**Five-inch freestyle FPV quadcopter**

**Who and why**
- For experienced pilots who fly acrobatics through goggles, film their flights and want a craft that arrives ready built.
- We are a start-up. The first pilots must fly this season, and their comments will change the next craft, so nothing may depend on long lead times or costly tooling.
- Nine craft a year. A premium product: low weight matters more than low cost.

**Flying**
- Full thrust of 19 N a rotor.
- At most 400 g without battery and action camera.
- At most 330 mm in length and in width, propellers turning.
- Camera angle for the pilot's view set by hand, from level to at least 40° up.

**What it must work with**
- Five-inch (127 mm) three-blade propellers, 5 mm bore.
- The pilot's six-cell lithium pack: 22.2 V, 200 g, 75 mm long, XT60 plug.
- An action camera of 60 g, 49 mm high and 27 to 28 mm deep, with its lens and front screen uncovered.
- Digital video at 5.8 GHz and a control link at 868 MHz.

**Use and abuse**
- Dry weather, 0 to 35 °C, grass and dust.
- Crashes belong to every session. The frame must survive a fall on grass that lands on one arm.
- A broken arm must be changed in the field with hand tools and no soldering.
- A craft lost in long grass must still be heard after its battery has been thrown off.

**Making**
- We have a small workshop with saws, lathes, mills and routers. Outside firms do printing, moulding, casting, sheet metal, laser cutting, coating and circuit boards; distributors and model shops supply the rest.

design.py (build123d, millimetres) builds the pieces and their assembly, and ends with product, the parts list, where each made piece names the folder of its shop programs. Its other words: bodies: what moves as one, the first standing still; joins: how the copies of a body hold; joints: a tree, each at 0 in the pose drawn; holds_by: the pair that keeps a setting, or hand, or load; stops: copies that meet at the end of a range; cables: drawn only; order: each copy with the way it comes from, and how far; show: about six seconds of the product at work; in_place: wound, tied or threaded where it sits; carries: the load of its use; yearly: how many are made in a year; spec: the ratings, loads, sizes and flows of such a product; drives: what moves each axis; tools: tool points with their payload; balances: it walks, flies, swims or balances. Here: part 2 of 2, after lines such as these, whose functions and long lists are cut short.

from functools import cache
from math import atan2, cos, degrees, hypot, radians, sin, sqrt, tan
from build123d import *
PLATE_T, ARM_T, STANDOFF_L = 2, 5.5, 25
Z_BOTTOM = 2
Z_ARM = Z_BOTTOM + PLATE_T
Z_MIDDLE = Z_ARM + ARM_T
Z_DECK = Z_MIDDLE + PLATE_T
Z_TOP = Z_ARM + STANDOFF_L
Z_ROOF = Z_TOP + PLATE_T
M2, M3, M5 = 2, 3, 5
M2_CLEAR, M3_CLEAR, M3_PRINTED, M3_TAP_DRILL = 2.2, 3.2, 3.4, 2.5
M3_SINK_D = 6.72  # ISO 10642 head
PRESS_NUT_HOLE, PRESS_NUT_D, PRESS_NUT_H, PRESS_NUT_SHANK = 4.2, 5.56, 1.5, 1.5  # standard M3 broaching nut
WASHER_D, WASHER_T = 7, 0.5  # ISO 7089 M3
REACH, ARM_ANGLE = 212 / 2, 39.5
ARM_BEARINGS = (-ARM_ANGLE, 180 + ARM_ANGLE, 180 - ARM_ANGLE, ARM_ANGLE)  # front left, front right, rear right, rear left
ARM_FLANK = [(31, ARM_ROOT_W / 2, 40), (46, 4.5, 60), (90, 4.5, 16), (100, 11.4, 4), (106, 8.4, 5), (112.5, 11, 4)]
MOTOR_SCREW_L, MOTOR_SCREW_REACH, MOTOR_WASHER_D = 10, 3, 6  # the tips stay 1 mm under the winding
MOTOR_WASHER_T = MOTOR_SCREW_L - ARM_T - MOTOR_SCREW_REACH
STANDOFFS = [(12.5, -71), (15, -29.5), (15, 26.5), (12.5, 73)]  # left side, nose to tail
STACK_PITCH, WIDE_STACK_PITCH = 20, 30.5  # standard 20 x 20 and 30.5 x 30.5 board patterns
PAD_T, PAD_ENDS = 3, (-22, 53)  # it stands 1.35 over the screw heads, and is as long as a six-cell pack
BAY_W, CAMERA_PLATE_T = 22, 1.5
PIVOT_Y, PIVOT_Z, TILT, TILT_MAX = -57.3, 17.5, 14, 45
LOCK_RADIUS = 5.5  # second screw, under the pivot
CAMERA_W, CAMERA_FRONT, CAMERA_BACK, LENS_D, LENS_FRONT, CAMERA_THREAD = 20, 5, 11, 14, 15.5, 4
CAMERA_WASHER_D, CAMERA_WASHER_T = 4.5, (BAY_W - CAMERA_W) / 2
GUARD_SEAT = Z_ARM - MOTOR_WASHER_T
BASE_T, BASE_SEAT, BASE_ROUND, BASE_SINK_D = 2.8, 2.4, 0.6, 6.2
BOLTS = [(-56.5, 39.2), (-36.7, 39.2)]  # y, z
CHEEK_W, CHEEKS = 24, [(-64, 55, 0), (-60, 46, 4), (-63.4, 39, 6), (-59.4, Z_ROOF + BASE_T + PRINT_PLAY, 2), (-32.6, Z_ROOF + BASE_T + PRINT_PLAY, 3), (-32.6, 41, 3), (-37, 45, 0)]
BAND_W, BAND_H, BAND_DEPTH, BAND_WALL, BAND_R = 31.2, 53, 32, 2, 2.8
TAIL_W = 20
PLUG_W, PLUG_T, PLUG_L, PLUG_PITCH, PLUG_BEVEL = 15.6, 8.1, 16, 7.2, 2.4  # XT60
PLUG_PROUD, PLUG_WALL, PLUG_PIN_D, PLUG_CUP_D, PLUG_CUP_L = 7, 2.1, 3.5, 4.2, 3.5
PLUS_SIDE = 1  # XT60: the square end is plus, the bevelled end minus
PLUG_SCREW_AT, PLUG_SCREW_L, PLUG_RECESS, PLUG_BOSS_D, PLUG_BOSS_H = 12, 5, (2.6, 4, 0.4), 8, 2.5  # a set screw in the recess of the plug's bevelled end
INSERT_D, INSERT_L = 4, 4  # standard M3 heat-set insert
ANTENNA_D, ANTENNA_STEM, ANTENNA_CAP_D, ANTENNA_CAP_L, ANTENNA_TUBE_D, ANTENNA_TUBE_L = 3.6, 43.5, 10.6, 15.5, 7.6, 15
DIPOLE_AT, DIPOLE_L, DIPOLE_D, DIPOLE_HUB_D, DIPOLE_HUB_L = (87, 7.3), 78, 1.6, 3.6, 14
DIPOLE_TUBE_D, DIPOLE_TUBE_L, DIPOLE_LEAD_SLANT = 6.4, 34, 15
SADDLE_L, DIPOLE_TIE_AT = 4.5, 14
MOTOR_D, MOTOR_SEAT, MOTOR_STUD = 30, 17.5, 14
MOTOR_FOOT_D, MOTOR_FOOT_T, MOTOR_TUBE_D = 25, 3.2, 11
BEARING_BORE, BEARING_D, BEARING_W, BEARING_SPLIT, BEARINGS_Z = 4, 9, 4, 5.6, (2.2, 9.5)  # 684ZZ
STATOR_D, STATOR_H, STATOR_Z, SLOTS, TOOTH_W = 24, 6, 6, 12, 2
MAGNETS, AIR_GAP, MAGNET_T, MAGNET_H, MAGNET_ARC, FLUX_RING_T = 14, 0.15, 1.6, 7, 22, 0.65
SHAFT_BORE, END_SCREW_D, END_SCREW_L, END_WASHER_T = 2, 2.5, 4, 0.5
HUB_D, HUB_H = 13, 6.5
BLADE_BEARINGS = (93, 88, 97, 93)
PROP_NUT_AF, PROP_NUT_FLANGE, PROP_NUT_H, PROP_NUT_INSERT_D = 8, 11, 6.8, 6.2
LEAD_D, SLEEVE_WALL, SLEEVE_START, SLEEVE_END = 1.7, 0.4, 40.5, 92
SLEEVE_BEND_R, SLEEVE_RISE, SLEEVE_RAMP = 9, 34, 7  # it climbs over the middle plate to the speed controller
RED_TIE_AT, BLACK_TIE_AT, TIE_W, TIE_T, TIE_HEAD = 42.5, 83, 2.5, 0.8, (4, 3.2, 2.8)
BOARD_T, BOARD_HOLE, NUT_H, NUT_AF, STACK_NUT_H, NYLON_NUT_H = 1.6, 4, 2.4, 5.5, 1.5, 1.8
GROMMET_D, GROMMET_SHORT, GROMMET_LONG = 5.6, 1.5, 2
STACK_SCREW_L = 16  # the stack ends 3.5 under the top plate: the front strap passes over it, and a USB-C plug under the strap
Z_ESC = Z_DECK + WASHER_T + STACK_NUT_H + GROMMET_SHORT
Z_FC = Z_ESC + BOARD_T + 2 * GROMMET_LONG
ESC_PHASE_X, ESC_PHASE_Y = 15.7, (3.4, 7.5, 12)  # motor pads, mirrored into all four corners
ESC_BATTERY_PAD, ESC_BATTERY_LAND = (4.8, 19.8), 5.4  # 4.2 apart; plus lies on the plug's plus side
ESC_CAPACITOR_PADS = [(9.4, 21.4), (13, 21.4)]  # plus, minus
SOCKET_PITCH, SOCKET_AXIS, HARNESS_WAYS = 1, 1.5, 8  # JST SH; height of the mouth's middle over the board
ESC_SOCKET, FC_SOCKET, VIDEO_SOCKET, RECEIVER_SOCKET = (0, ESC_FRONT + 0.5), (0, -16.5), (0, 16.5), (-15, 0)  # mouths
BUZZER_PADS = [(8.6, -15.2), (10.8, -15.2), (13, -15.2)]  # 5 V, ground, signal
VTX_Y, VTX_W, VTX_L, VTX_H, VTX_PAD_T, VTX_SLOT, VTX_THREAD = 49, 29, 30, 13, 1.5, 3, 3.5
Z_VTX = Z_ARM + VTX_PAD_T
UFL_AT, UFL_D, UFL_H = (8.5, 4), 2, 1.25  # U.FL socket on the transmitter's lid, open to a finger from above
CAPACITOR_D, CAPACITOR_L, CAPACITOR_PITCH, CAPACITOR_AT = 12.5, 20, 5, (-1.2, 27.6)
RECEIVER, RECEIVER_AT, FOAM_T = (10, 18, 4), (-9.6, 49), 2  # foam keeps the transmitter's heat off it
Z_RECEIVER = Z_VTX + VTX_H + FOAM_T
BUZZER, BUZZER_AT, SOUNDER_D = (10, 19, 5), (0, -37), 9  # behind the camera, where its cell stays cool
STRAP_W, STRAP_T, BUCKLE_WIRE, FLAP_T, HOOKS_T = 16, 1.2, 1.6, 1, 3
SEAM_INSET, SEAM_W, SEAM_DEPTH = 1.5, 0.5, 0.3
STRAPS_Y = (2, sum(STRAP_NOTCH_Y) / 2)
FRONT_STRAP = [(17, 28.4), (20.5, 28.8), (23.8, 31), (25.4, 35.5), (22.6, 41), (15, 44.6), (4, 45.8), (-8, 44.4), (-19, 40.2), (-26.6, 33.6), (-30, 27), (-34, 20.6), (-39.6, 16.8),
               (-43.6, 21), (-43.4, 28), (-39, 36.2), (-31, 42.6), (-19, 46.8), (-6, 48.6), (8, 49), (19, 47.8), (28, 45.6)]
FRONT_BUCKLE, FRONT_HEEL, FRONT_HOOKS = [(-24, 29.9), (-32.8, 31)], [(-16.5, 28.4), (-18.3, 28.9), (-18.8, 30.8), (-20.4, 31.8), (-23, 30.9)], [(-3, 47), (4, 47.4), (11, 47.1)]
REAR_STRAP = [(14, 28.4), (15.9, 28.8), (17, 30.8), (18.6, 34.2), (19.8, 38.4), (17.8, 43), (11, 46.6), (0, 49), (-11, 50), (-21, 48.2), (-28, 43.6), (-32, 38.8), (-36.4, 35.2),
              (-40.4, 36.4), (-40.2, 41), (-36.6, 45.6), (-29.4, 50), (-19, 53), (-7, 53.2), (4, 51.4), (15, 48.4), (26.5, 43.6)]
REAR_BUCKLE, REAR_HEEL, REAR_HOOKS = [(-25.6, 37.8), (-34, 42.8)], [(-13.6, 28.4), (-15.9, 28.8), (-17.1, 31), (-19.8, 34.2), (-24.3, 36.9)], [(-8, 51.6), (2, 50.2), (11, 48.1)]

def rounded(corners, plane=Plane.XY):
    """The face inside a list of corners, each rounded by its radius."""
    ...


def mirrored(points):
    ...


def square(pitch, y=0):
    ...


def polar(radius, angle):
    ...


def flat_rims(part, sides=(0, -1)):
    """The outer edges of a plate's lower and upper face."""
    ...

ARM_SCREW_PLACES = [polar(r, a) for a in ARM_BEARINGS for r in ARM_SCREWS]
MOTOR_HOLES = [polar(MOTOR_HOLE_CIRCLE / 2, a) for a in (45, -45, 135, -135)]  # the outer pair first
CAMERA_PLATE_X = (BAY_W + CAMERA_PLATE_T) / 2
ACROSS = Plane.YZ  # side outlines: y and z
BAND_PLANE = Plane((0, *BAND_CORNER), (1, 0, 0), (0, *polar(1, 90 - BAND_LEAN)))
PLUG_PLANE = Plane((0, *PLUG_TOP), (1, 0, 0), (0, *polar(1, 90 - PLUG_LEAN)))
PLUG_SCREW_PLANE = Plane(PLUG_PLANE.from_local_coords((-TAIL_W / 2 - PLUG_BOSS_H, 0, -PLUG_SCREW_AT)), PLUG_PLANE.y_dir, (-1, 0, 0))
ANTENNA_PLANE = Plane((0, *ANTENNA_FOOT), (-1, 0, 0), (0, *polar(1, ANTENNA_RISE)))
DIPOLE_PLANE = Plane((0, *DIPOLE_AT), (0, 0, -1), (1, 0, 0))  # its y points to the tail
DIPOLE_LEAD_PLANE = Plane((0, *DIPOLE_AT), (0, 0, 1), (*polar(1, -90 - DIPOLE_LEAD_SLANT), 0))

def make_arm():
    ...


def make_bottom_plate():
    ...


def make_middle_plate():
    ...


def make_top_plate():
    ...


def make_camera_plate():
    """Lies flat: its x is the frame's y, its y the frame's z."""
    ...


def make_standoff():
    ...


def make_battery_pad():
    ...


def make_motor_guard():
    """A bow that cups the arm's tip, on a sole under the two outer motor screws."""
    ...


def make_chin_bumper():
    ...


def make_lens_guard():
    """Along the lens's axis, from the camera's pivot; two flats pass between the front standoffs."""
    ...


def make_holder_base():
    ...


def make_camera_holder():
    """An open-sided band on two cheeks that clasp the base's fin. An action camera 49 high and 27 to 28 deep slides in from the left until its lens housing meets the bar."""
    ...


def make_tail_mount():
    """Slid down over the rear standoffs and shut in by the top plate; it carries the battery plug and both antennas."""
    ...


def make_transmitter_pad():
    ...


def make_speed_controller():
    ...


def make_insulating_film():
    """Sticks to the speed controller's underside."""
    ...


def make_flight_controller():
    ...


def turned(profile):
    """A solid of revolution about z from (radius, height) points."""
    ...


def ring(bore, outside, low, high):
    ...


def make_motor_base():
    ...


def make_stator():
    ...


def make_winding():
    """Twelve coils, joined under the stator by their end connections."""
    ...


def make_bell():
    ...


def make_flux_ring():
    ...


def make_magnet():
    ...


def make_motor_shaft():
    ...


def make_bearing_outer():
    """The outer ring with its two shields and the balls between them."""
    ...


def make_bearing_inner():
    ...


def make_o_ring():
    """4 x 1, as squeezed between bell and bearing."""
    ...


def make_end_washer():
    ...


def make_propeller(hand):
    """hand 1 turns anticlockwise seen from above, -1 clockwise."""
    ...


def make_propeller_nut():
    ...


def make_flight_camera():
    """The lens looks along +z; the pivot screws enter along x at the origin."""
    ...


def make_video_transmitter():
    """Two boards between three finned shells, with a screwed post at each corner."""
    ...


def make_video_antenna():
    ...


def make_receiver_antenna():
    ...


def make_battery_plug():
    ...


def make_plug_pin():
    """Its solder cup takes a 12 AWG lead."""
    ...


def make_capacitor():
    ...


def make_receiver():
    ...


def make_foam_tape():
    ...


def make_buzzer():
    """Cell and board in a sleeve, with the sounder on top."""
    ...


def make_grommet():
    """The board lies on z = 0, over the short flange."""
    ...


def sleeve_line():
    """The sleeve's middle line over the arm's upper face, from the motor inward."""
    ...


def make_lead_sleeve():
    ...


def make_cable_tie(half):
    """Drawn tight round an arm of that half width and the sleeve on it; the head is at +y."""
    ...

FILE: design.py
def make_saddle_tie(saddle_d, rod_d):
    """Drawn tight round a saddle and the rod that lies in it; the head is under the saddle."""
    big, small = saddle_d / 2, rod_d / 2
    touch = [Vector(side * small ** 2 / big, small * sqrt(1 - (small / big) ** 2)) for side in (1, -1)]
    loop = Face(Wire([Edge.make_three_point_arc((-big, 0), (0, -big), (big, 0)), Edge.make_line((big, 0), touch[0]),
                      Edge.make_three_point_arc(touch[0], (0, small), touch[1]), Edge.make_line(touch[1], (-big, 0))]))
    with BuildPart() as tie:
        with BuildSketch():
            add(loop)
            offset(amount=TIE_T)
        extrude(amount=TIE_W / 2, both=True)
        with Locations((0, -big - TIE_HEAD[2] / 2 - 0.1)):
            Box(TIE_HEAD[1], TIE_HEAD[2], TIE_HEAD[0])
        extrude(loop, TIE_W, both=True, mode=Mode.SUBTRACT)
    return tie.part


def ribbon(points, thick, lift=0):
    """The section of a strip of webbing whose middle line runs through the points, or so far to the right of them."""
    line = Edge.make_spline([Vector(p) for p in points])
    steps = [k / (4 * len(points)) for k in range(4 * len(points) + 1)]
    inner, outer = ([line @ s + (line % s).cross(Vector(0, 0, lift + side * thick / 2)) for s in steps] for side in (1, -1))
    return Face(Wire([Edge.make_spline(inner), Edge.make_line(inner[-1], outer[-1]), Edge.make_spline(outer[::-1]), Edge.make_line(outer[0], inner[0])]))


def make_strap(path, bars, heel, hooks):
    """Sewn round the buckle's first bar, it runs under the top plate, over, back through the buckle, and closes on itself."""
    under, start, tip = Z_TOP - STRAP_T / 2, path[0][0], path[-1][0]
    patch = [(x, z + FLAP_T - 0.2) for x, z in path[-5:]]
    with BuildPart() as seam:  # the line of stitches round the patch
        with BuildSketch(Plane.XY.offset(Z_ROOF)):
            with Locations(((path[-5][0] + tip - 0.5) / 2, 0)):
                for inset, mode in ((SEAM_INSET, Mode.ADD), (SEAM_INSET + SEAM_W, Mode.SUBTRACT)):
                    RectangleRounded(tip - 0.5 - path[-5][0] - 2 * inset, STRAP_W - 2 * inset, 6.5 - inset, mode=mode)
        extrude(amount=STANDOFF_L)
        extrude(Plane.XZ * ribbon(patch, 2 * SEAM_DEPTH, -FLAP_T / 2), STRAP_W, both=True, mode=Mode.INTERSECT)
    with BuildPart() as strap:
        with BuildSketch(Plane.XZ):
            with Locations((0, under)):
                Rectangle(2 * start + 0.6, STRAP_T)
            add(ribbon(path, STRAP_T))
            add(ribbon(heel, STRAP_T - 0.1))
            add(ribbon(hooks, HOOKS_T))
            add(ribbon(patch, FLAP_T))  # the stitched patch on the flap
            with Locations(bars[0]):
                Circle(BUCKLE_WIRE / 2 + STRAP_T)
                Circle(BUCKLE_WIRE / 2, mode=Mode.SUBTRACT)
        extrude(amount=STRAP_W / 2, both=True)
        with BuildSketch(Plane.XY.offset(path[-1][1] - 1.2)):  # the flap's round end
            with Locations((tip - 6, 0)):
                Rectangle(10, STRAP_W + 2, align=(Align.MIN, Align.CENTER))
            with Locations((tip - 15.5, 0)):
                RectangleRounded(30, STRAP_W + 0.2, 6.5, mode=Mode.SUBTRACT)
        extrude(amount=10, mode=Mode.SUBTRACT)
        add(seam.part, mode=Mode.SUBTRACT)
    return strap.part


def make_buckle(bars):
    """A closed wire loop; its first bar lies along y through the origin, and the second toward +x."""
    span = hypot(bars[1][0] - bars[0][0], bars[1][1] - bars[0][1])
    half = STRAP_W / 2 + 1.8
    way = rounded([(0, -half, 1.6), (span, -half, 1.6), (span, half, 1.6), (0, half, 1.6)]).outer_wire()
    with BuildPart() as buckle:
        with BuildSketch(Plane(way @ 0, z_dir=way % 0)):
            Circle(BUCKLE_WIRE / 2)
        sweep(path=way)
    return buckle.part


# Fasteners: the origin is where the head bears, and the shank points to -z
@cache
def make_screw(kind, d, length):
    """Button (ISO 7380), cap (ISO 4762) or countersunk (ISO 10642) socket screw."""
    r = d / 2
    head = {"button": [(r, 0), (0.95 * d, 0), (0.95 * d, 0.08 * d), (0.86 * d, 0.23 * d), (0.66 * d, 0.42 * d), (0.38 * d, 0.55 * d)],
            "cap": [(r, 0), (0.4 + 0.78 * d if d > 2 else 1.9, 0), (0.4 + 0.78 * d if d > 2 else 1.9, 0.9 * d), (0.83 * d, d)],
            "countersunk": [(r, r - M3_SINK_D / 2), (M3_SINK_D / 2, 0)]}[kind]
    top = head[-1][1]
    with BuildPart() as screw:
        add(turned([(0, -length), (r - 0.12 * d, -length), (r, 0.12 * d - length), *head, (0, top)]))
        with BuildSketch(Plane.XY.offset(top)):
            RegularPolygon((0.4 if kind == "cap" else 0.32) * d, 6, major_radius=False)
        extrude(amount=-0.36 * d, mode=Mode.SUBTRACT)
    return screw.part


@cache
def make_nut(height=NUT_H):
    with BuildPart() as nut:
        with BuildSketch():
            RegularPolygon(NUT_AF / 2, 6, major_radius=False)
        extrude(amount=height)
        add(turned([(M3 / 2, 0), (NUT_AF / 2, 0), (3.3, 0.4), (3.3, height - 0.4), (NUT_AF / 2, height), (M3 / 2, height)]), mode=Mode.INTERSECT)
    return nut.part


def make_set_screw():
    """ISO 4026; the origin is the middle of its top face."""
    with BuildPart() as screw:
        Cylinder(M3 / 2, PLUG_SCREW_L, align=(Align.CENTER, Align.CENTER, Align.MAX))
        chamfer(flat_rims(screw, [0]), 0.4)
        with BuildSketch():
            RegularPolygon(0.75, 6, major_radius=False)
        extrude(amount=-2, mode=Mode.SUBTRACT)
    return screw.part


def make_press_nut():
    # The shank's knurl, 4.68 over its teeth, cuts into the laminate; it is drawn plain
    shank, r = PRESS_NUT_HOLE / 2 + 0.02, PRESS_NUT_D / 2
    return turned([(M3 / 2, -PRESS_NUT_SHANK), (shank, -PRESS_NUT_SHANK), (shank, 0), (r, 0), (r, PRESS_NUT_H), (M3 / 2, PRESS_NUT_H)])


# Places
UNDER = Rot(180, 0, 0)
ARMS = [Rot(0, 0, a) for a in ARM_BEARINGS]
MOTORS = [arm * Pos(REACH, 0, Z_MIDDLE) for arm in ARMS]
ROTORS = [Pos(*polar(REACH, a), Z_MIDDLE) * Rot(0, 0, turn) for a, turn in zip(ARM_BEARINGS, BLADE_BEARINGS)]
CAMERA = Pos(0, PIVOT_Y, PIVOT_Z) * Rot(90 - TILT, 0, 0)
CAMERA_SCREWS = [CAMERA * Pos(side * CAMERA_W / 2, y, 0) * Rot(0, side * 90, 0) for side in (1, -1) for y in (0, -LOCK_RADIUS)]
TIES = [arm * Pos(0, 0, Z_ARM) for arm in ARMS]
TIE_TURNS = (0, 180, 180, 0)  # the heads point to the tail
BUCKLES = [Pos(bars[0][0], y, bars[0][1]) * Rot(0, -degrees(atan2(bars[1][1] - bars[0][1], bars[1][0] - bars[0][0])), 0) for y, bars in zip(STRAPS_Y, (FRONT_BUCKLE, REAR_BUCKLE))]

if __name__ == "__main__":
    arm, standoff, guard, camera_plate, grommet = make_arm(), make_standoff(), make_motor_guard(), make_camera_plate(), make_grommet()
    base, stator, winding, bell, flux_ring, magnet = make_motor_base(), make_stator(), make_winding(), make_bell(), make_flux_ring(), make_magnet()
    shaft, outer, inner, o_ring, end_washer = make_motor_shaft(), make_bearing_outer(), make_bearing_inner(), make_o_ring(), make_end_washer()
    left_hand, right_hand, propeller_nut, press_nut, pin = make_propeller(1), make_propeller(-1), make_propeller_nut(), make_press_nut(), make_plug_pin()
    sleeve, red_tie, black_tie = make_lead_sleeve(), make_cable_tie(5.2), make_cable_tie(ARM_FLANK[1][1])
    camera_washer = ring(M2_CLEAR, CAMERA_WASHER_D, 0, CAMERA_WASHER_T)
    motor_washer, stack_washer, dipole_tie = ring(M3_CLEAR, MOTOR_WASHER_D, 0, MOTOR_WASHER_T), ring(M3_CLEAR, WASHER_D, 0, WASHER_T), make_saddle_tie(DIPOLE_TUBE_D, DIPOLE_D)
    flipped = Pos(0, 0, ARM_T) * UNDER
    assembly = Compound(children=[
        Pos(0, 0, Z_BOTTOM) * make_bottom_plate(),  # Bottom plate-1
        *[place * Pos(0, 0, Z_ARM) * (Location() if k % 2 else flipped) * arm for k, place in enumerate(ARMS)],  # Arm
        Pos(0, 0, Z_MIDDLE) * make_middle_plate(),  # Middle plate-1
        Pos(0, 0, Z_TOP) * make_top_plate(),  # Top plate-1
        *[Pos(x, y, Z_ARM) * standoff for x, y in mirrored(STANDOFFS)],  # Standoff
        *[Pos(side * CAMERA_PLATE_X - CAMERA_PLATE_T / 2, 0, 0) * ACROSS.location * camera_plate for side in (1, -1)],  # Camera plate
        Pos(0, 0, Z_ROOF) * make_battery_pad(),  # Battery pad-1
        *[place * Pos(REACH, 0, 0) * guard for place in ARMS],  # Motor guard
        Location() * make_chin_bumper(),  # Chin bumper-1
        CAMERA * make_lens_guard(),  # Lens guard-1
        Location() * make_holder_base(),  # Holder base-1
        Location() * make_camera_holder(),  # Camera holder-1
        Location() * make_tail_mount(),  # Tail mount-1
        Pos(0, VTX_Y, Z_ARM) * make_transmitter_pad(),  # Transmitter pad-1
        Pos(0, 0, Z_ESC) * make_speed_controller(),  # Speed controller-1
        Pos(0, 0, Z_ESC) * make_insulating_film(),  # Insulating film-1
        Pos(0, 0, Z_FC) * make_flight_controller(),  # Flight controller-1
        *[place * base for place in MOTORS],  # Motor base
        *[place * stator for place in MOTORS],  # Stator
        *[place * winding for place in MOTORS],  # Winding
        *[place * Pos(0, 0, z) * outer for place in MOTORS for z in BEARINGS_Z],  # Bearing outer ring
        *[place * Pos(0, 0, z) * inner for place in ROTORS for z in BEARINGS_Z],  # Bearing inner ring
        *[place * bell for place in ROTORS],  # Bell
        *[place * flux_ring for place in ROTORS],  # Flux ring
        *[place * Rot(0, 0, k * 360 / MAGNETS) * magnet for place in ROTORS for k in range(MAGNETS)],  # Magnet
        *[place * shaft for place in ROTORS],  # Motor shaft
        *[place * o_ring for place in ROTORS],  # Shaft O-ring
        *[place * end_washer for place in ROTORS],  # Shaft washer
        *[place * Pos(0, 0, BEARINGS_Z[0] - END_WASHER_T) * UNDER * make_screw("button", END_SCREW_D, END_SCREW_L) for place in ROTORS],  # Shaft screw
        *[place * Pos(0, 0, MOTOR_SEAT) * left_hand for place in ROTORS[0::2]],  # Propeller CCW
        *[place * Pos(0, 0, MOTOR_SEAT) * right_hand for place in ROTORS[1::2]],  # Propeller CW
        *[place * Pos(0, 0, MOTOR_SEAT + HUB_H) * propeller_nut for place in ROTORS],  # Propeller nut
        *[place * Pos(0, 0, Z_MIDDLE) * sleeve for place in ARMS],  # Lead sleeve
        *[place * Pos(RED_TIE_AT, 0, 0) * Rot(0, 0, turn) * red_tie for place, turn in zip(TIES, TIE_TURNS)],  # Red cable tie
        *[place * Pos(BLACK_TIE_AT, 0, 0) * Rot(0, 0, turn) * black_tie for place, turn in zip(TIES, TIE_TURNS)],  # Black cable tie
        CAMERA * make_flight_camera(),  # Flight camera-1
        *[place * camera_washer for place in CAMERA_SCREWS],  # Camera washer
        *[place * Pos(0, 0, CAMERA_WASHER_T + CAMERA_PLATE_T) * make_screw("cap", M2, 6) for place in CAMERA_SCREWS],  # Camera screw
        Pos(0, VTX_Y, Z_VTX) * make_video_transmitter(),  # Video transmitter-1
        ANTENNA_PLANE.location * make_video_antenna(),  # Video antenna-1
        ANTENNA_PLANE.offset(ANTENNA_TUBE_L + SADDLE_L / 2).location * make_saddle_tie(ANTENNA_TUBE_D, ANTENNA_D),  # Video antenna tie-1
        Pos(*RECEIVER_AT, Z_RECEIVER) * make_foam_tape(),  # Foam tape-1
        Pos(*RECEIVER_AT, Z_RECEIVER) * make_receiver(),  # Receiver-1
        Pos(0, *DIPOLE_AT) * make_receiver_antenna(),  # Receiver antenna-1
        *[DIPOLE_PLANE.offset(side * DIPOLE_TIE_AT).location * dipole_tie for side in (1, -1)],  # Receiver antenna tie
        Pos(*BUZZER_AT, Z_ARM) * Rot(0, 0, 90) * make_buzzer(),  # Buzzer-1
        Pos(*CAPACITOR_AT, Z_ARM + CAPACITOR_D / 2) * make_capacitor(),  # Capacitor-1
        PLUG_PLANE.location * make_battery_plug(),  # Battery plug-1
        *[PLUG_PLANE.location * Pos(side * PLUG_PITCH / 2, 0, 0) * pin for side in (-1, 1)],  # Plug pin
        PLUG_SCREW_PLANE.location * ring(M3, INSERT_D, -INSERT_L, 0),  # Plug insert-1
        PLUG_SCREW_PLANE.offset(PLUG_W / 2 - PLUG_RECESS[2] + PLUG_SCREW_L - TAIL_W / 2 - PLUG_BOSS_H).location * make_set_screw(),  # Plug screw-1
        Pos(0, STRAPS_Y[0], 0) * make_strap(FRONT_STRAP, FRONT_BUCKLE, FRONT_HEEL, FRONT_HOOKS),  # Front strap-1
        Pos(0, STRAPS_Y[1], 0) * make_strap(REAR_STRAP, REAR_BUCKLE, REAR_HEEL, REAR_HOOKS),  # Rear strap-1
        BUCKLES[0] * make_buckle(FRONT_BUCKLE),  # Front buckle-1
        BUCKLES[1] * make_buckle(REAR_BUCKLE),  # Rear buckle-1
        *[Pos(x, y, Z_ESC) * grommet for x, y in square(STACK_PITCH)],  # Grommet
        *[Pos(x, y, Z_FC + BOARD_T) * UNDER * grommet for x, y in square(STACK_PITCH)],  # Grommet
        *[Pos(x, y, Z_DECK) * press_nut for x, y in ARM_SCREW_PLACES],  # Press nut
        *[Pos(x, y, Z_BOTTOM) * UNDER * make_screw("button", M3, 12) for x, y in ARM_SCREW_PLACES],  # Arm screw
        *[Pos(x, y, Z_MIDDLE) * UNDER * make_screw("countersunk", M3, STACK_SCREW_L) for x, y in square(STACK_PITCH)],  # Stack screw
        *[Pos(x, y, Z_DECK) * stack_washer for x, y in square(STACK_PITCH)],  # Stack washer
        *[Pos(x, y, Z_DECK + WASHER_T) * make_nut(STACK_NUT_H) for x, y in square(STACK_PITCH)],  # Stack nut
        *[Pos(x, y, Z_FC + BOARD_T + GROMMET_SHORT) * make_nut(NYLON_NUT_H) for x, y in square(STACK_PITCH)],  # Nylon nut
        *[Pos(x, y, 0) * UNDER * make_screw("countersunk", M3, 8) for x, y in mirrored(STANDOFFS[:1])],  # Chin screw
        *[Pos(x, y, Z_BOTTOM) * UNDER * make_screw("button", M3, 6) for x, y in mirrored(STANDOFFS[1:])],  # Plate screw
        *[Pos(x, y, Z_ROOF) * make_screw("button", M3, 6) for x, y in mirrored(STANDOFFS[2:])],  # Plate screw
        *[Pos(x, y, Z_ROOF + BASE_SEAT) * make_screw("button", M3, 8) for x, y in mirrored(STANDOFFS[:2])],  # Holder screw
        *[place * Pos(u, v, GUARD_SEAT - Z_MIDDLE) * motor_washer for place in MOTORS for u, v in MOTOR_HOLES[2:]],  # Motor washer
        *[place * Pos(u, v, GUARD_SEAT - Z_MIDDLE) * UNDER * make_screw("button", M3, MOTOR_SCREW_L) for place in MOTORS for u, v in MOTOR_HOLES],  # Motor screw
        *[Pos(x, y, Z_BOTTOM) * UNDER * make_screw("button", M2, 6) for x, y in square(STACK_PITCH, VTX_Y)],  # Transmitter screw
        *[Pos(side * CHEEK_W / 2, y, z) * Rot(0, side * 90, 0) * make_screw("cap", M3, 30) for side, (y, z) in zip((1, -1), BOLTS)],  # Holder bolt
        *[Pos(side * CHEEK_W / 2, y, z) * Rot(0, side * 90, 0) * make_nut() for side, (y, z) in zip((-1, 1), BOLTS)],  # Holder nut
    ])

PRINTED = "PA12"
LAMINATE = "phenolic laminate"
MOTOR_AMPS, MOTOR_RPM, THRUST = 45, 34000, 19  # full throttle
RED, ORANGE, CARBON = "#d8140c plastic", "#e8401c plastic", "#1c1c1e plastic"
TIE = "cable tie 2.5 x 100, nylon, 80 N"
MOTOR = f"brushless outrunner motor 2406, 2050 KV, {MOTOR_AMPS} A, shaft M5"
STRAP = "battery strap 16 x 250, aramid, hook and loop, steel buckle"
PLUG = "XT60 battery plug, male, 60 A, 180 A in bursts"
AXES = ("front left", "front right", "rear right", "rear left")


def made(folder, material, finish):
    return {"folder": folder, "material": material, "finish": finish}


def bought(name, material, finish, grams, **more):
    return {"bought": name, "material": material, "finish": finish, "grams": grams, **more}


def thread(male, d, pitch, start, end):
    return {"male": male, "d": d, "pitch": pitch, "from": list(start), "to": list(end)}


def titanium(size):
    return {"bought": size, "material": "titanium", "finish": "stainless steel"}


def copies(name, first, last=None):
    return [f"{name}-{k}" for k in range(first, (last or first) + 1)]


def share(name, n, each=1):
    """The copies that belong to motor n."""
    return copies(name, (n - 1) * each + 1, n * each)


def propeller(n):
    return f"Propeller {'CCW' if n % 2 else 'CW'}-{(n + 1) // 2}"


def stator_parts(n):
    return [f"Motor base-{n}", f"Stator-{n}", f"Winding-{n}", *share("Bearing outer ring", n, 2)]


def rotor_parts(n):
    return [f"{name}-{n}" for name in ("Bell", "Flux ring", "Motor shaft", "Shaft O-ring", "Shaft washer", "Shaft screw")] + share("Bearing inner ring", n, 2) + share("Magnet", n, MAGNETS)


def put(names, way, travel):
    return {"put": names if isinstance(names, list) else [names], "from": list(way), "travel": travel}


UP, DOWN, LEFT, RIGHT = (0, 0, 1), (0, 0, -1), (1, 0, 0), (-1, 0, 0)
OUTWARD = [(*polar(1, a), 0) for a in ARM_BEARINGS]
FOUR = (1, 2, 3, 4)


def cable(d, colour, points, first=None, last=None, start="frame"):
    """A cable through the points; first and last are its ways at the ends."""
    points = [Vector(p) for p in points]
    steps = [(b - a).normalized() for a, b in zip(points, points[1:])]
    ways = [Vector(first or steps[0]), *(a + b for a, b in zip(steps, steps[1:])), Vector(last or steps[-1])]
    return {"d": d, "finish": f"{colour} rubber", "through": [["frame" if k else start, list(p), list(w.normalized())] for k, (p, w) in enumerate(zip(points, ways))]}


def motor_lead(bearing, phase):
    """From a pad on the speed controller, through the sleeve, to the underside of the winding; phase 0 is the pad nearest the middle."""
    sx, sy = (1 if c > 0 else -1 for c in polar(1, bearing))
    across, line = (phase - 1) * LEAD_D, sleeve_line()
    along = [line.position_at(line.length - back, PositionMode.LENGTH) for back in (0, 3.5, SLEEVE_RAMP, 9.7, 12.4, 16, 22, 45, line.length - 3, line.length)]
    along += [Vector(REACH - 11, 0, 1.7), Vector(REACH - 7.3, 0, 3.4)]
    pad_y, level = ESC_PHASE_Y[phase], Z_ESC + BOARD_T + LEAD_D / 2
    fan = [(ESC_PHASE_X + 0.4, pad_y, level), (ESC_PHASE_X + (4.8, 3.9, 3)[phase], (10.2, 12.9, 15.8)[phase], level + (1, 0.6, 0.2)[phase])]
    run = fan + [tuple(Vector(p.X, across, p.Z + Z_MIDDLE).rotate(Axis.Z, ARM_ANGLE)) for p in along]
    return cable(LEAD_D, "black", [(sx * x, sy * y, z) for x, y, z in run])


def battery_lead(side):
    """From its cup in the plug to the pad on the same side."""
    d, (pad_x, pad_y) = 4.3, ESC_BATTERY_PAD
    x, level = side * (d / 2 + 0.05), Z_VTX + VTX_H + d / 2 + 0.1
    return cable(d, "red" if side == PLUS_SIDE else "black", [PLUG_PLANE.from_local_coords((side * PLUG_PITCH / 2, 0, -PLUG_L - PLUG_CUP_L)), (side * 3.4, 76.8, 22), (side * 2.9, 70.5, level + 0.2),
                                                              (x, 58, level), (x, 46, level), (x, 36, level), (side * (pad_x - 0.6), pad_y + 6, ESC_TOP + d / 2 + 0.5), (side * pad_x, pad_y, ESC_TOP + d / 2)],
                 first=-PLUG_PLANE.z_dir, last=(0, -1, 0))


def harness_wire(way):
    x, low, high = (way - (HARNESS_WAYS - 1) / 2) * SOCKET_PITCH, Z_ESC + BOARD_T + SOCKET_AXIS, Z_FC + BOARD_T + SOCKET_AXIS
    r, y = (high - low) / 2, ESC_SOCKET[1] - 1.5
    loop = [(x, y - r * sin(radians(a)), low + r - r * cos(radians(a))) for a in (0, 45, 90, 135, 180)]
    return cable(0.8, ("red", "black", "yellow", "yellow", "white", "white", "white", "white")[way], [(x, ESC_SOCKET[1], low), *loop, (x, FC_SOCKET[1], high)])


def receiver_wire(way):
    """Plus, ground and the serial pair: flat at the socket, bunched along the stack."""
    (x, y), flat, (i, j) = RECEIVER_SOCKET, (1.5 - way) * SOCKET_PITCH, (0.7 * (k - 0.5) for k in divmod(way, 2))
    bunch = [(u - i, v, w + j) for u, v, w in ((-20, 6, FC_TOP + 1.2), (-17, 15, FC_TOP + 1.2), (-10.5, 24, FC_TOP + 0.4))]
    end = (RECEIVER_AT[0] + flat, RECEIVER_AT[1] - RECEIVER[1] / 2, Z_RECEIVER + 2)
    return cable(0.6, ("red", "black", "yellow", "yellow")[way], [(x, y + flat, FC_TOP + SOCKET_AXIS), *bunch, end], first=RIGHT, last=(0, 1, 0))


ESC_TOP, FC_TOP, VTX_TOP = Z_ESC + BOARD_T, Z_FC + BOARD_T, Z_VTX + VTX_H
VTX_FRONT = VTX_Y - VTX_L / 2 + 0.3
CAN_END, CAN_Y, CAN_Z = CAPACITOR_AT[0] + CAPACITOR_L / 2, CAPACITOR_AT[1], Z_ARM + CAPACITOR_D / 2
UFL_PLUG = (UFL_AT[0], VTX_Y + UFL_AT[1] + UFL_D / 2, VTX_TOP + UFL_H - 0.3)

# Rails
#   Battery, 22.2 V (25.2 V full), not supplied: XT60 plug and two 12 AWG leads to the speed controller, 60 A for good and 180 A in bursts. Plus is the plug's square end, at +x.
#     1000 uF on two short leads, ceramics at every bridge and a suppressor diode on each board hold the spikes under the transistors' 40 V.
#     As on all such craft it has no fuse; the flight controller watches its voltage and current, and trims the throttle on a full pack so that the motors get 22.2 V at most.
#   12 V and 3.3 V, 0.1 A each: a converter and a regulator on the speed controller, for its gate drivers and processors.
#   10 V, 2 A; 5 V, 2 A; 3.3 V, 0.6 A: two converters and a regulator on the flight controller, fed with battery voltage through the harness.
#   4.5 V, 0.3 A: from the 5 V rail or from USB, through a diode each, for the 3.3 V regulator and the receiver. USB reaches neither the converters nor the battery rail.
# Loads and inputs
#   Four motors, 45 A peak: a three-phase bridge each on the speed controller, three 20 AWG leads each. They have no brake and no encoder.
#   Harness, eight wires: battery plus, ground, current signal, a spare, and four throttle signals, which also carry each motor's speed back.
#   Video transmitter, 10 V, 0.6 A: six-way socket on the flight controller, with one serial port. It feeds the camera through the camera's cable.
#   Receiver, 5 V, 0.1 A: four-way socket on the 4.5 V rail, one serial port. Buzzer, 5 V, 0.1 A: three pads, switched by a transistor. The gyro is on the flight controller.
#   Stop: the radio's arming switch, or loss of the link, ends the throttle signals; pulling the plug isolates all but the buzzer.
# The camera's cable, the transmitter's bundle and the two coaxial leads have several cores and are drawn as one each
CABLES = [
    *[motor_lead(bearing, phase) for bearing in ARM_BEARINGS for phase in range(3)],
    *[battery_lead(side) for side in (-1, 1)],
    *[harness_wire(way) for way in range(HARNESS_WAYS)],
    cable(0.8, "red", [(CAN_END, CAN_Y, CAN_Z + CAPACITOR_PITCH / 2), (10.4, 25.2, 12.8), (9.7, 22.4, 13.4), (*ESC_CAPACITOR_PADS[0], Z_ESC)], first=LEFT, last=UP),
    cable(0.8, "black", [(CAN_END, CAN_Y, CAN_Z - CAPACITOR_PITCH / 2), (10.7, 25.6, 9), (12, 22.6, 12.4), (*ESC_CAPACITOR_PADS[1], Z_ESC)], first=LEFT, last=UP),
    cable(1.8, "black", [(CAMERA * Pos(0, 0, -CAMERA_BACK)).position, (1.6, -41, 15.6), (3.4, -36, 20.4), (-0.5, -31, 24.6), (-8, -27, 24),  # slack for the tilt
                         (-13.4, -20.5, Z_FC - 0.9), (-14.2, -12, Z_FC - 1.1), (-14.2, 0, Z_FC - 1.1), (-14.2, 14, Z_FC - 1.1), (-10.4, 24, 19.6), (-8, VTX_FRONT, VTX_TOP - 1.2)],
          first=-CAMERA.z_axis.direction, start="camera"),
    cable(2, "#c8a030", [(*VIDEO_SOCKET, FC_TOP + SOCKET_AXIS), (3, 23, FC_TOP + 1.6), (7.6, 28.5, 21.8), (8, VTX_FRONT, VTX_TOP - 1)], first=(0, 1, 0)),
    *[receiver_wire(way) for way in range(4)],
    *[cable(0.8, colour, [(x, y, FC_TOP + 0.4), (x - 1, -20.5, FC_TOP), (x - 2.5, -26, 15), (x - 4.5, -28.8, 8), (x - 5, BUZZER_AT[1] + BUZZER[0] / 2, Z_ARM + 2.5)], last=(0, -1, 0))
      for colour, (x, y) in zip(("red", "black", "yellow"), BUZZER_PADS)],
    cable(1.2, "black", [UFL_PLUG, (9, 60.5, 21.4), (9.6, 66, 18), (9.2, 66.2, 12), (5.4, 66, 7.8), (1.2, 67.2, 7.8),  # long enough to stay plugged with the tail mount lifted off
                         *(ANTENNA_PLANE.offset(s).origin for s in (-10, 0))], first=(0, 1, 0)),
    cable(1.1, "black", [(RECEIVER_AT[0], RECEIVER_AT[1] + RECEIVER[1] / 2, Z_RECEIVER + 2), (-9.4, 63.5, 21), (-8.4, 65.8, 16), (-6.6, 65.4, 10),
                         *(DIPOLE_LEAD_PLANE.offset(s).origin for s in (19.5, 12, DIPOLE_HUB_D / 2))], first=(0, 1, 0)),
]

product = {
    "name": "Five-inch freestyle FPV quadcopter",
    "yearly": 9,
    "pieces": {
        "Bottom plate": made("bottom_plate", LAMINATE, CARBON),
        "Arm": made("arm", "carbon fibre laminate", CARBON),
        "Middle plate": made("middle_plate", LAMINATE, CARBON),
        "Top plate": made("top_plate", LAMINATE, CARBON),
        "Camera plate": made("camera_plate", LAMINATE, CARBON),
        "Standoff": made("standoff", "aluminium 7075-T6", "#c01810 anodised aluminium"),
        "Battery pad": made("battery_pad", "rubber EPDM", "black rubber"),
        "Motor guard": made("motor_guard", PRINTED, RED),
        "Chin bumper": made("chin_bumper", PRINTED, RED),
        "Lens guard": made("lens_guard", PRINTED, RED),
        "Holder base": made("holder_base", PRINTED, RED),
        "Camera holder": made("camera_holder", PRINTED, RED),
        "Tail mount": made("tail_mount", PRINTED, RED),
        "Transmitter pad": made("transmitter_pad", PRINTED, RED),
        "Speed controller": made("speed_controller", "FR4", "black plastic"),
        "Flight controller": made("flight_controller", "FR4", "black plastic"),
        "Motor base": bought(MOTOR, "aluminium 7075", "black anodised", 2.9, threads=[thread(False, M3, 0.5, (x, y, 0), (x, y, MOTOR_FOOT_T)) for x, y in MOTOR_HOLES]),
        "Stator": bought(MOTOR, "electrical steel", "dark grey paint", 7.6),
        "Winding": bought(MOTOR, "copper", "copper", 6.2),
        "Bearing outer ring": bought(MOTOR, "bearing steel", "steel", 0.7),
        "Bearing inner ring": bought(MOTOR, "bearing steel", "steel", 0.3),
        "Bell": bought(MOTOR, "aluminium 7075", "black anodised", 3.6),
        "Flux ring": bought(MOTOR, "steel", "blackened steel", 3.8),
        "Magnet": bought(MOTOR, "neodymium N52H", "nickel", 0.38),
        "Motor shaft": bought(MOTOR, "titanium", "stainless steel", 1.6, threads=[
            thread(True, M5, 0.8, (0, 0, MOTOR_SEAT + 4), (0, 0, MOTOR_SEAT + MOTOR_STUD)), thread(False, END_SCREW_D, 0.45, (0, 0, BEARINGS_Z[0]), (0, 0, BEARINGS_Z[0] + END_SCREW_L + 1))]),
        "Shaft O-ring": bought(MOTOR, "rubber NBR", "black rubber", 0.02),
        "Shaft washer": bought(MOTOR, "brass", "brass", 0.08),
        "Shaft screw": bought(MOTOR, "steel", "blackened steel", 0.25, threads=[thread(True, END_SCREW_D, 0.45, (0, 0, 0), (0, 0, -END_SCREW_L))]),
        "Propeller CCW": bought("propeller 5 x 4.3 inch, three blades, anticlockwise, bore 5", "PC", "#3a3a3a plastic", 3.9),
        "Propeller CW": bought("propeller 5 x 4.3 inch, three blades, clockwise, bore 5", "PC", "#3a3a3a plastic", 3.9),
        "Propeller nut": bought("flanged lock nut M5, aluminium, nylon insert", "aluminium 7075", "#d02020 anodised aluminium", 0.6, threads=[thread(False, M5, 0.8, (0, 0, 0), (0, 0, PROP_NUT_H))]),
        "Lead sleeve": bought("heat-shrink sleeve 5 mm, polyolefin", "polyolefin", "#38383a plastic", 0.4, flexible=True),
        "Red cable tie": bought(TIE, "pa66", ORANGE, 0.15, flexible=True),
        "Black cable tie": bought(TIE, "pa66", "black plastic", 0.15, flexible=True),
        "Video antenna tie": bought(TIE, "pa66", ORANGE, 0.1, flexible=True),
        "Receiver antenna tie": bought(TIE, "pa66", ORANGE, 0.1, flexible=True),
        "Flight camera": bought("digital FPV camera 20 mm, 150 degree lens", "ABS", "black plastic", 8, threads=[
            thread(False, M2, 0.4, (side * CAMERA_W / 2, y, 0), (side * (CAMERA_W / 2 - CAMERA_THREAD), y, 0)) for side in (1, -1) for y in (0, -LOCK_RADIUS)]),
        "Camera washer": bought("nylon washer M2 x 4.5 x 1", "pa66", "black plastic", 0.02),
        "Camera screw": {"bought": "ISO4762 M2x6", "finish": "stainless steel"},
        "Video transmitter": bought("digital video transmitter 5.8 GHz, 7 to 26 V, 6 W, 20 x 20 mount", "aluminium", "aluminium", 19, threads=[
            thread(False, M2, 0.4, (x, y, 0), (x, y, VTX_THREAD)) for x, y in square(STACK_PITCH)]),
        "Video antenna": bought("5.8 GHz circular antenna with U.FL lead", "ABS", "black plastic", 3.5),
        "Receiver": bought("868 MHz radio receiver, 5 V 0.1 A", "FR4", "black plastic", 1),
        "Foam tape": bought("double-sided acrylic foam tape, 2 thick, to 120 C", "foam", "dark grey paint", 0.2),
        "Insulating film": bought("self-adhesive polyimide film, 0.15 thick", "polyimide", "#c8801c plastic", 0.1),
        "Receiver antenna": bought("868 MHz T antenna with U.FL lead", "PVC", "black plastic", 2.5),
        "Buzzer": bought("lost-model buzzer 5 V 0.1 A with its own protected cell", "ABS", "black plastic", 2.8),
        "Capacitor": bought("electrolytic capacitor 1000 uF 35 V, low ESR, 12.5 x 20", "aluminium", "black plastic", 3.8),
        "Battery plug": bought(PLUG, "pa66", "black plastic", 1.4),
        "Plug pin": bought(PLUG, "brass", "gold", 1.1),
        "Plug insert": {"bought": f"INSERT M3x{INSERT_L}"},
        "Plug screw": {"bought": f"ISO4026 M3x{PLUG_SCREW_L}", "finish": "blackened steel"},
        "Front strap": bought(STRAP, "fabric", "#2a2a28 fabric", 4.5),
        "Rear strap": bought(STRAP, "fabric", "#2a2a28 fabric", 4.5),
        "Front buckle": bought(STRAP, "steel", "blackened steel", 1.1),
        "Rear buckle": bought(STRAP, "steel", "blackened steel", 1.1),
        "Grommet": bought("silicone damping grommet M3 for a 4 mm hole", "silicone", "#d8a020 rubber", 0.08),
        "Press nut": bought("broaching nut M3 with knurled shank, for laminate, hole 4.2", "steel", "zinc steel", 0.28, threads=[
            thread(False, M3, 0.5, (0, 0, PRESS_NUT_H), (0, 0, -PRESS_NUT_SHANK))]),
        "Arm screw": titanium("ISO7380 M3x12"),
        "Stack screw": titanium(f"ISO10642 M3x{STACK_SCREW_L}"),
        "Stack washer": {"bought": "ISO7089 M3"},
        "Stack nut": {"bought": "ISO4035 M3"},
        "Nylon nut": bought("thin nylon nut M3", "pa66", "black plastic", 0.05, threads=[thread(False, M3, 0.5, (0, 0, 0), (0, 0, NYLON_NUT_H))]),
        "Chin screw": titanium("ISO10642 M3x8"),
        "Plate screw": titanium("ISO7380 M3x6"),
        "Holder screw": titanium("ISO7380 M3x8"),
        "Motor washer": bought("aluminium spacer washer M3 x 6 x 1.5", "aluminium", "black anodised", 0.08),
        "Motor screw": titanium("ISO7380 M3x10"),
        "Transmitter screw": bought("button head screw M2 x 6", "steel", "blackened steel", 0.2, threads=[thread(True, M2, 0.4, (0, 0, 0), (0, 0, -6))]),
        "Holder bolt": {"bought": "ISO4762 M3x30", "finish": "stainless steel"},
        "Holder nut": {"bought": "ISO4032 M3", "finish": "stainless steel"},
    },
    "bodies": {
        "frame": ["Bottom plate-1"],
        **{f"{axis} rotor": rotor_parts(n) + [propeller(n), f"Propeller nut-{n}"] for n, axis in zip(FOUR, AXES)},
        "camera": ["Flight camera-1", "Lens guard-1", *copies("Camera washer", 1, 4), *copies("Camera screw", 1, 4)],
    },
    # Screws in metal threads are set with medium threadlocker, which isn't listed as a join
    "joins": [
        *[[nut, "Middle plate-1", "press"] for nut in copies("Press nut", 1, 8)],
        *[[f"{colour} cable tie-{n}", f"{name}-{n}", "tie"] for colour, name in (("Red", "Arm"), ("Black", "Arm"), ("Black", "Lead sleeve")) for n in FOUR],
        *[[tie, held, "tie"] for tie in ("Video antenna tie-1", *copies("Receiver antenna tie", 1, 2)) for held in ("Tail mount-1", tie.split(" tie")[0] + "-1")],
        ["Lens guard-1", "Flight camera-1", "snap"],
        ["Plug insert-1", "Tail mount-1", "press"],
        ["Capacitor-1", "Bottom plate-1", "glue"],
        ["Battery pad-1", "Top plate-1", "glue"],  # this and the next four are adhesive tape
        ["Foam tape-1", "Video transmitter-1", "glue"],
        ["Receiver-1", "Foam tape-1", "glue"],
        ["Buzzer-1", "Bottom plate-1", "glue"],
        ["Insulating film-1", "Speed controller-1", "glue"],
        ["Front strap-1", "Top plate-1", "tie"],  # both are looped round the plate, and lie slack until a battery is strapped on
        ["Rear strap-1", "Top plate-1", "tie"],
    ],
    "joints": [
        *[{"name": axis, "type": "hinge", "on": "frame", "moves": f"{axis} rotor", "at": [*polar(REACH, a), Z_MIDDLE + STATOR_Z], "axis": [0, 0, 1]} for axis, a in zip(AXES, ARM_BEARINGS)],
        {"name": "camera tilt", "type": "hinge", "on": "frame", "moves": "camera", "at": [0, PIVOT_Y, PIVOT_Z], "axis": [-1, 0, 0], "range": [-TILT, TILT_MAX - TILT],
         "holds_by": ["Camera screw-1", "Camera plate-1"]},
    ],
    "stops": [{"joint": "camera tilt", "at": end, "between": ["Camera screw-2", "Camera plate-1"]} for end in (-TILT, TILT_MAX - TILT)],
    # 2050 rpm/V is 4.66 mN m/A: 0.07 N m at 15 A for good, 0.21 N m at 45 A. Hovering takes 0.02 N m.
    # At full throttle 22.2 V meets 16.6 V of back EMF and 45 A through 0.125 ohm of winding, bridge and pack.
    "drives": [{"joint": axis, "by": [f"Stator-{n}", f"Bell-{n}"], "rated": 0.07, "peak": 0.21, "speed": 6 * MOTOR_RPM, "brake": False} for n, axis in zip(FOUR, AXES)],
    "tools": [{"on": "Camera holder-1", "at": list(BAND_PLANE.from_local_coords((0, BAND_DEPTH / 2, BAND_H / 2))), "payload_kg": 0.06},
              {"on": "Battery pad-1", "at": [0, sum(PAD_ENDS) / 2, Z_ROOF + PAD_T + 19], "payload_kg": 0.2}],
    "carries": [{"on": ["Battery pad-1"], "newtons": 23}, {"on": ["Camera holder-1"], "newtons": 7}],  # battery and action camera at full thrust, 12 g
    "balances": True,
    "cables": CABLES,
    "order": [
        {"group": "deck", "steps": [
            {"put": ["Middle plate-1"]},
            put(copies("Press nut", 1, 8), UP, 10),
            put(copies("Stack screw", 1, 4), DOWN, 25),
            put(copies("Stack washer", 1, 4), UP, 25),
            put(copies("Stack nut", 1, 4), UP, 25)]},
        {"group": "controller", "steps": [{"put": ["Speed controller-1"]}, put("Insulating film-1", DOWN, 10), put(copies("Grommet", 1, 4), UP, 10)]},
        {"group": "autopilot", "steps": [{"put": ["Flight controller-1"]}, put(copies("Grommet", 5, 8), DOWN, 10)]},
        {"group": "camera", "steps": [
            {"put": ["Flight camera-1"]},
            put("Lens guard-1", CAMERA.z_axis.direction, 15),
            put(copies("Camera washer", 1, 2), LEFT, 10), put("Camera plate-1", LEFT, 10), put(copies("Camera screw", 1, 2), LEFT, 10),
            put(copies("Camera washer", 3, 4), RIGHT, 10), put("Camera plate-2", RIGHT, 10), put(copies("Camera screw", 3, 4), RIGHT, 10)]},
        {"group": "tail", "steps": [
            {"put": ["Tail mount-1"]},
            put("Plug insert-1", RIGHT, 10),
            put("Receiver antenna-1", (0, 1, 0), 20),
            put("Video antenna-1", ANTENNA_PLANE.z_dir, 25),
            {"put": ["Video antenna tie-1", *copies("Receiver antenna tie", 1, 2)], "in_place": "tied"},
            put(["Battery plug-1", *copies("Plug pin", 1, 2)], PLUG_PLANE.z_dir, 20),  # its leads are soldered to the cups on the bench, and go in first
            put("Plug screw-1", RIGHT, 10)]},
        {"put": ["Bottom plate-1"]},
        *[put(f"Arm-{n}", UP, 15) for n in FOUR],
        put("@deck", UP, 20),
        put(copies("Arm screw", 1, 8), DOWN, 20),
        put("Chin bumper-1", (0, -1, 0), 15),
        put(copies("Standoff", 1, 8), UP, 30),
        put(copies("Chin screw", 1, 2) + copies("Plate screw", 1, 6), DOWN, 15),
        *[put(f"Motor guard-{n}", way, 30) for n, way in zip(FOUR, OUTWARD)],
        *[put(stator_parts(n) + rotor_parts(n), UP, 20) for n in FOUR],
        put(copies("Motor washer", 1, 8), DOWN, 15),
        put(copies("Motor screw", 1, 16), DOWN, 15),
        put(copies("Lead sleeve", 1, 4), UP, 15),
        {"put": copies("Red cable tie", 1, 4) + copies("Black cable tie", 1, 4), "in_place": "tied"},
        put("Transmitter pad-1", UP, 35),
        put("Video transmitter-1", UP, 35),
        put(copies("Transmitter screw", 1, 4), DOWN, 15),
        put(["Capacitor-1", "Foam tape-1", "Buzzer-1"], UP, 35),
        put("Receiver-1", UP, 35),
        put("@tail", UP, 35),  # both antennas are plugged in from above
        put("@controller", UP, 25),  # motor, battery and capacitor leads are soldered to its pads now, while they lie open
        put("@autopilot", UP, 20),
        put(copies("Nylon nut", 1, 4), UP, 15),
        put("@camera", UP, 35),
        put("Top plate-1", UP, 25),
        put(copies("Plate screw", 7, 10), UP, 15),
        put("Battery pad-1", UP, 20),
        put("Holder base-1", UP, 20),
        put(copies("Holder screw", 1, 4), UP, 20),
        put("Camera holder-1", (0, 0.4, 1), 25),
        put("Holder bolt-1", LEFT, 35), put("Holder nut-1", RIGHT, 12),
        put("Holder bolt-2", RIGHT, 35), put("Holder nut-2", LEFT, 12),
        put([propeller(n) for n in FOUR], UP, 20),
        put(copies("Propeller nut", 1, 4), UP, 15),
        {"put": ["Front strap-1", "Front buckle-1"], "in_place": "threaded"},
        {"put": ["Rear strap-1", "Rear buckle-1"], "in_place": "threaded"},
    ],
    "show": [
        {"move": {"camera tilt": TILT_MAX - TILT}, "seconds": 1},
        {"move": {"camera tilt": 10}, "seconds": 0.6},
        {"move": {axis: way * 360 for axis, way in zip(AXES, (1, -1, 1, -1))}, "seconds": 1.5},
        {"move": {axis: way * 3240 for axis, way in zip(AXES, (1, -1, 1, -1))}, "seconds": 3.5, "steady": True},
    ],
    "spec": {"grams": 410, "volts": 22.2, "loads": [{"on": f"Motor base-{n}", "newtons": THRUST, "way": list(UP)} for n in FOUR]},  # full thrust
}
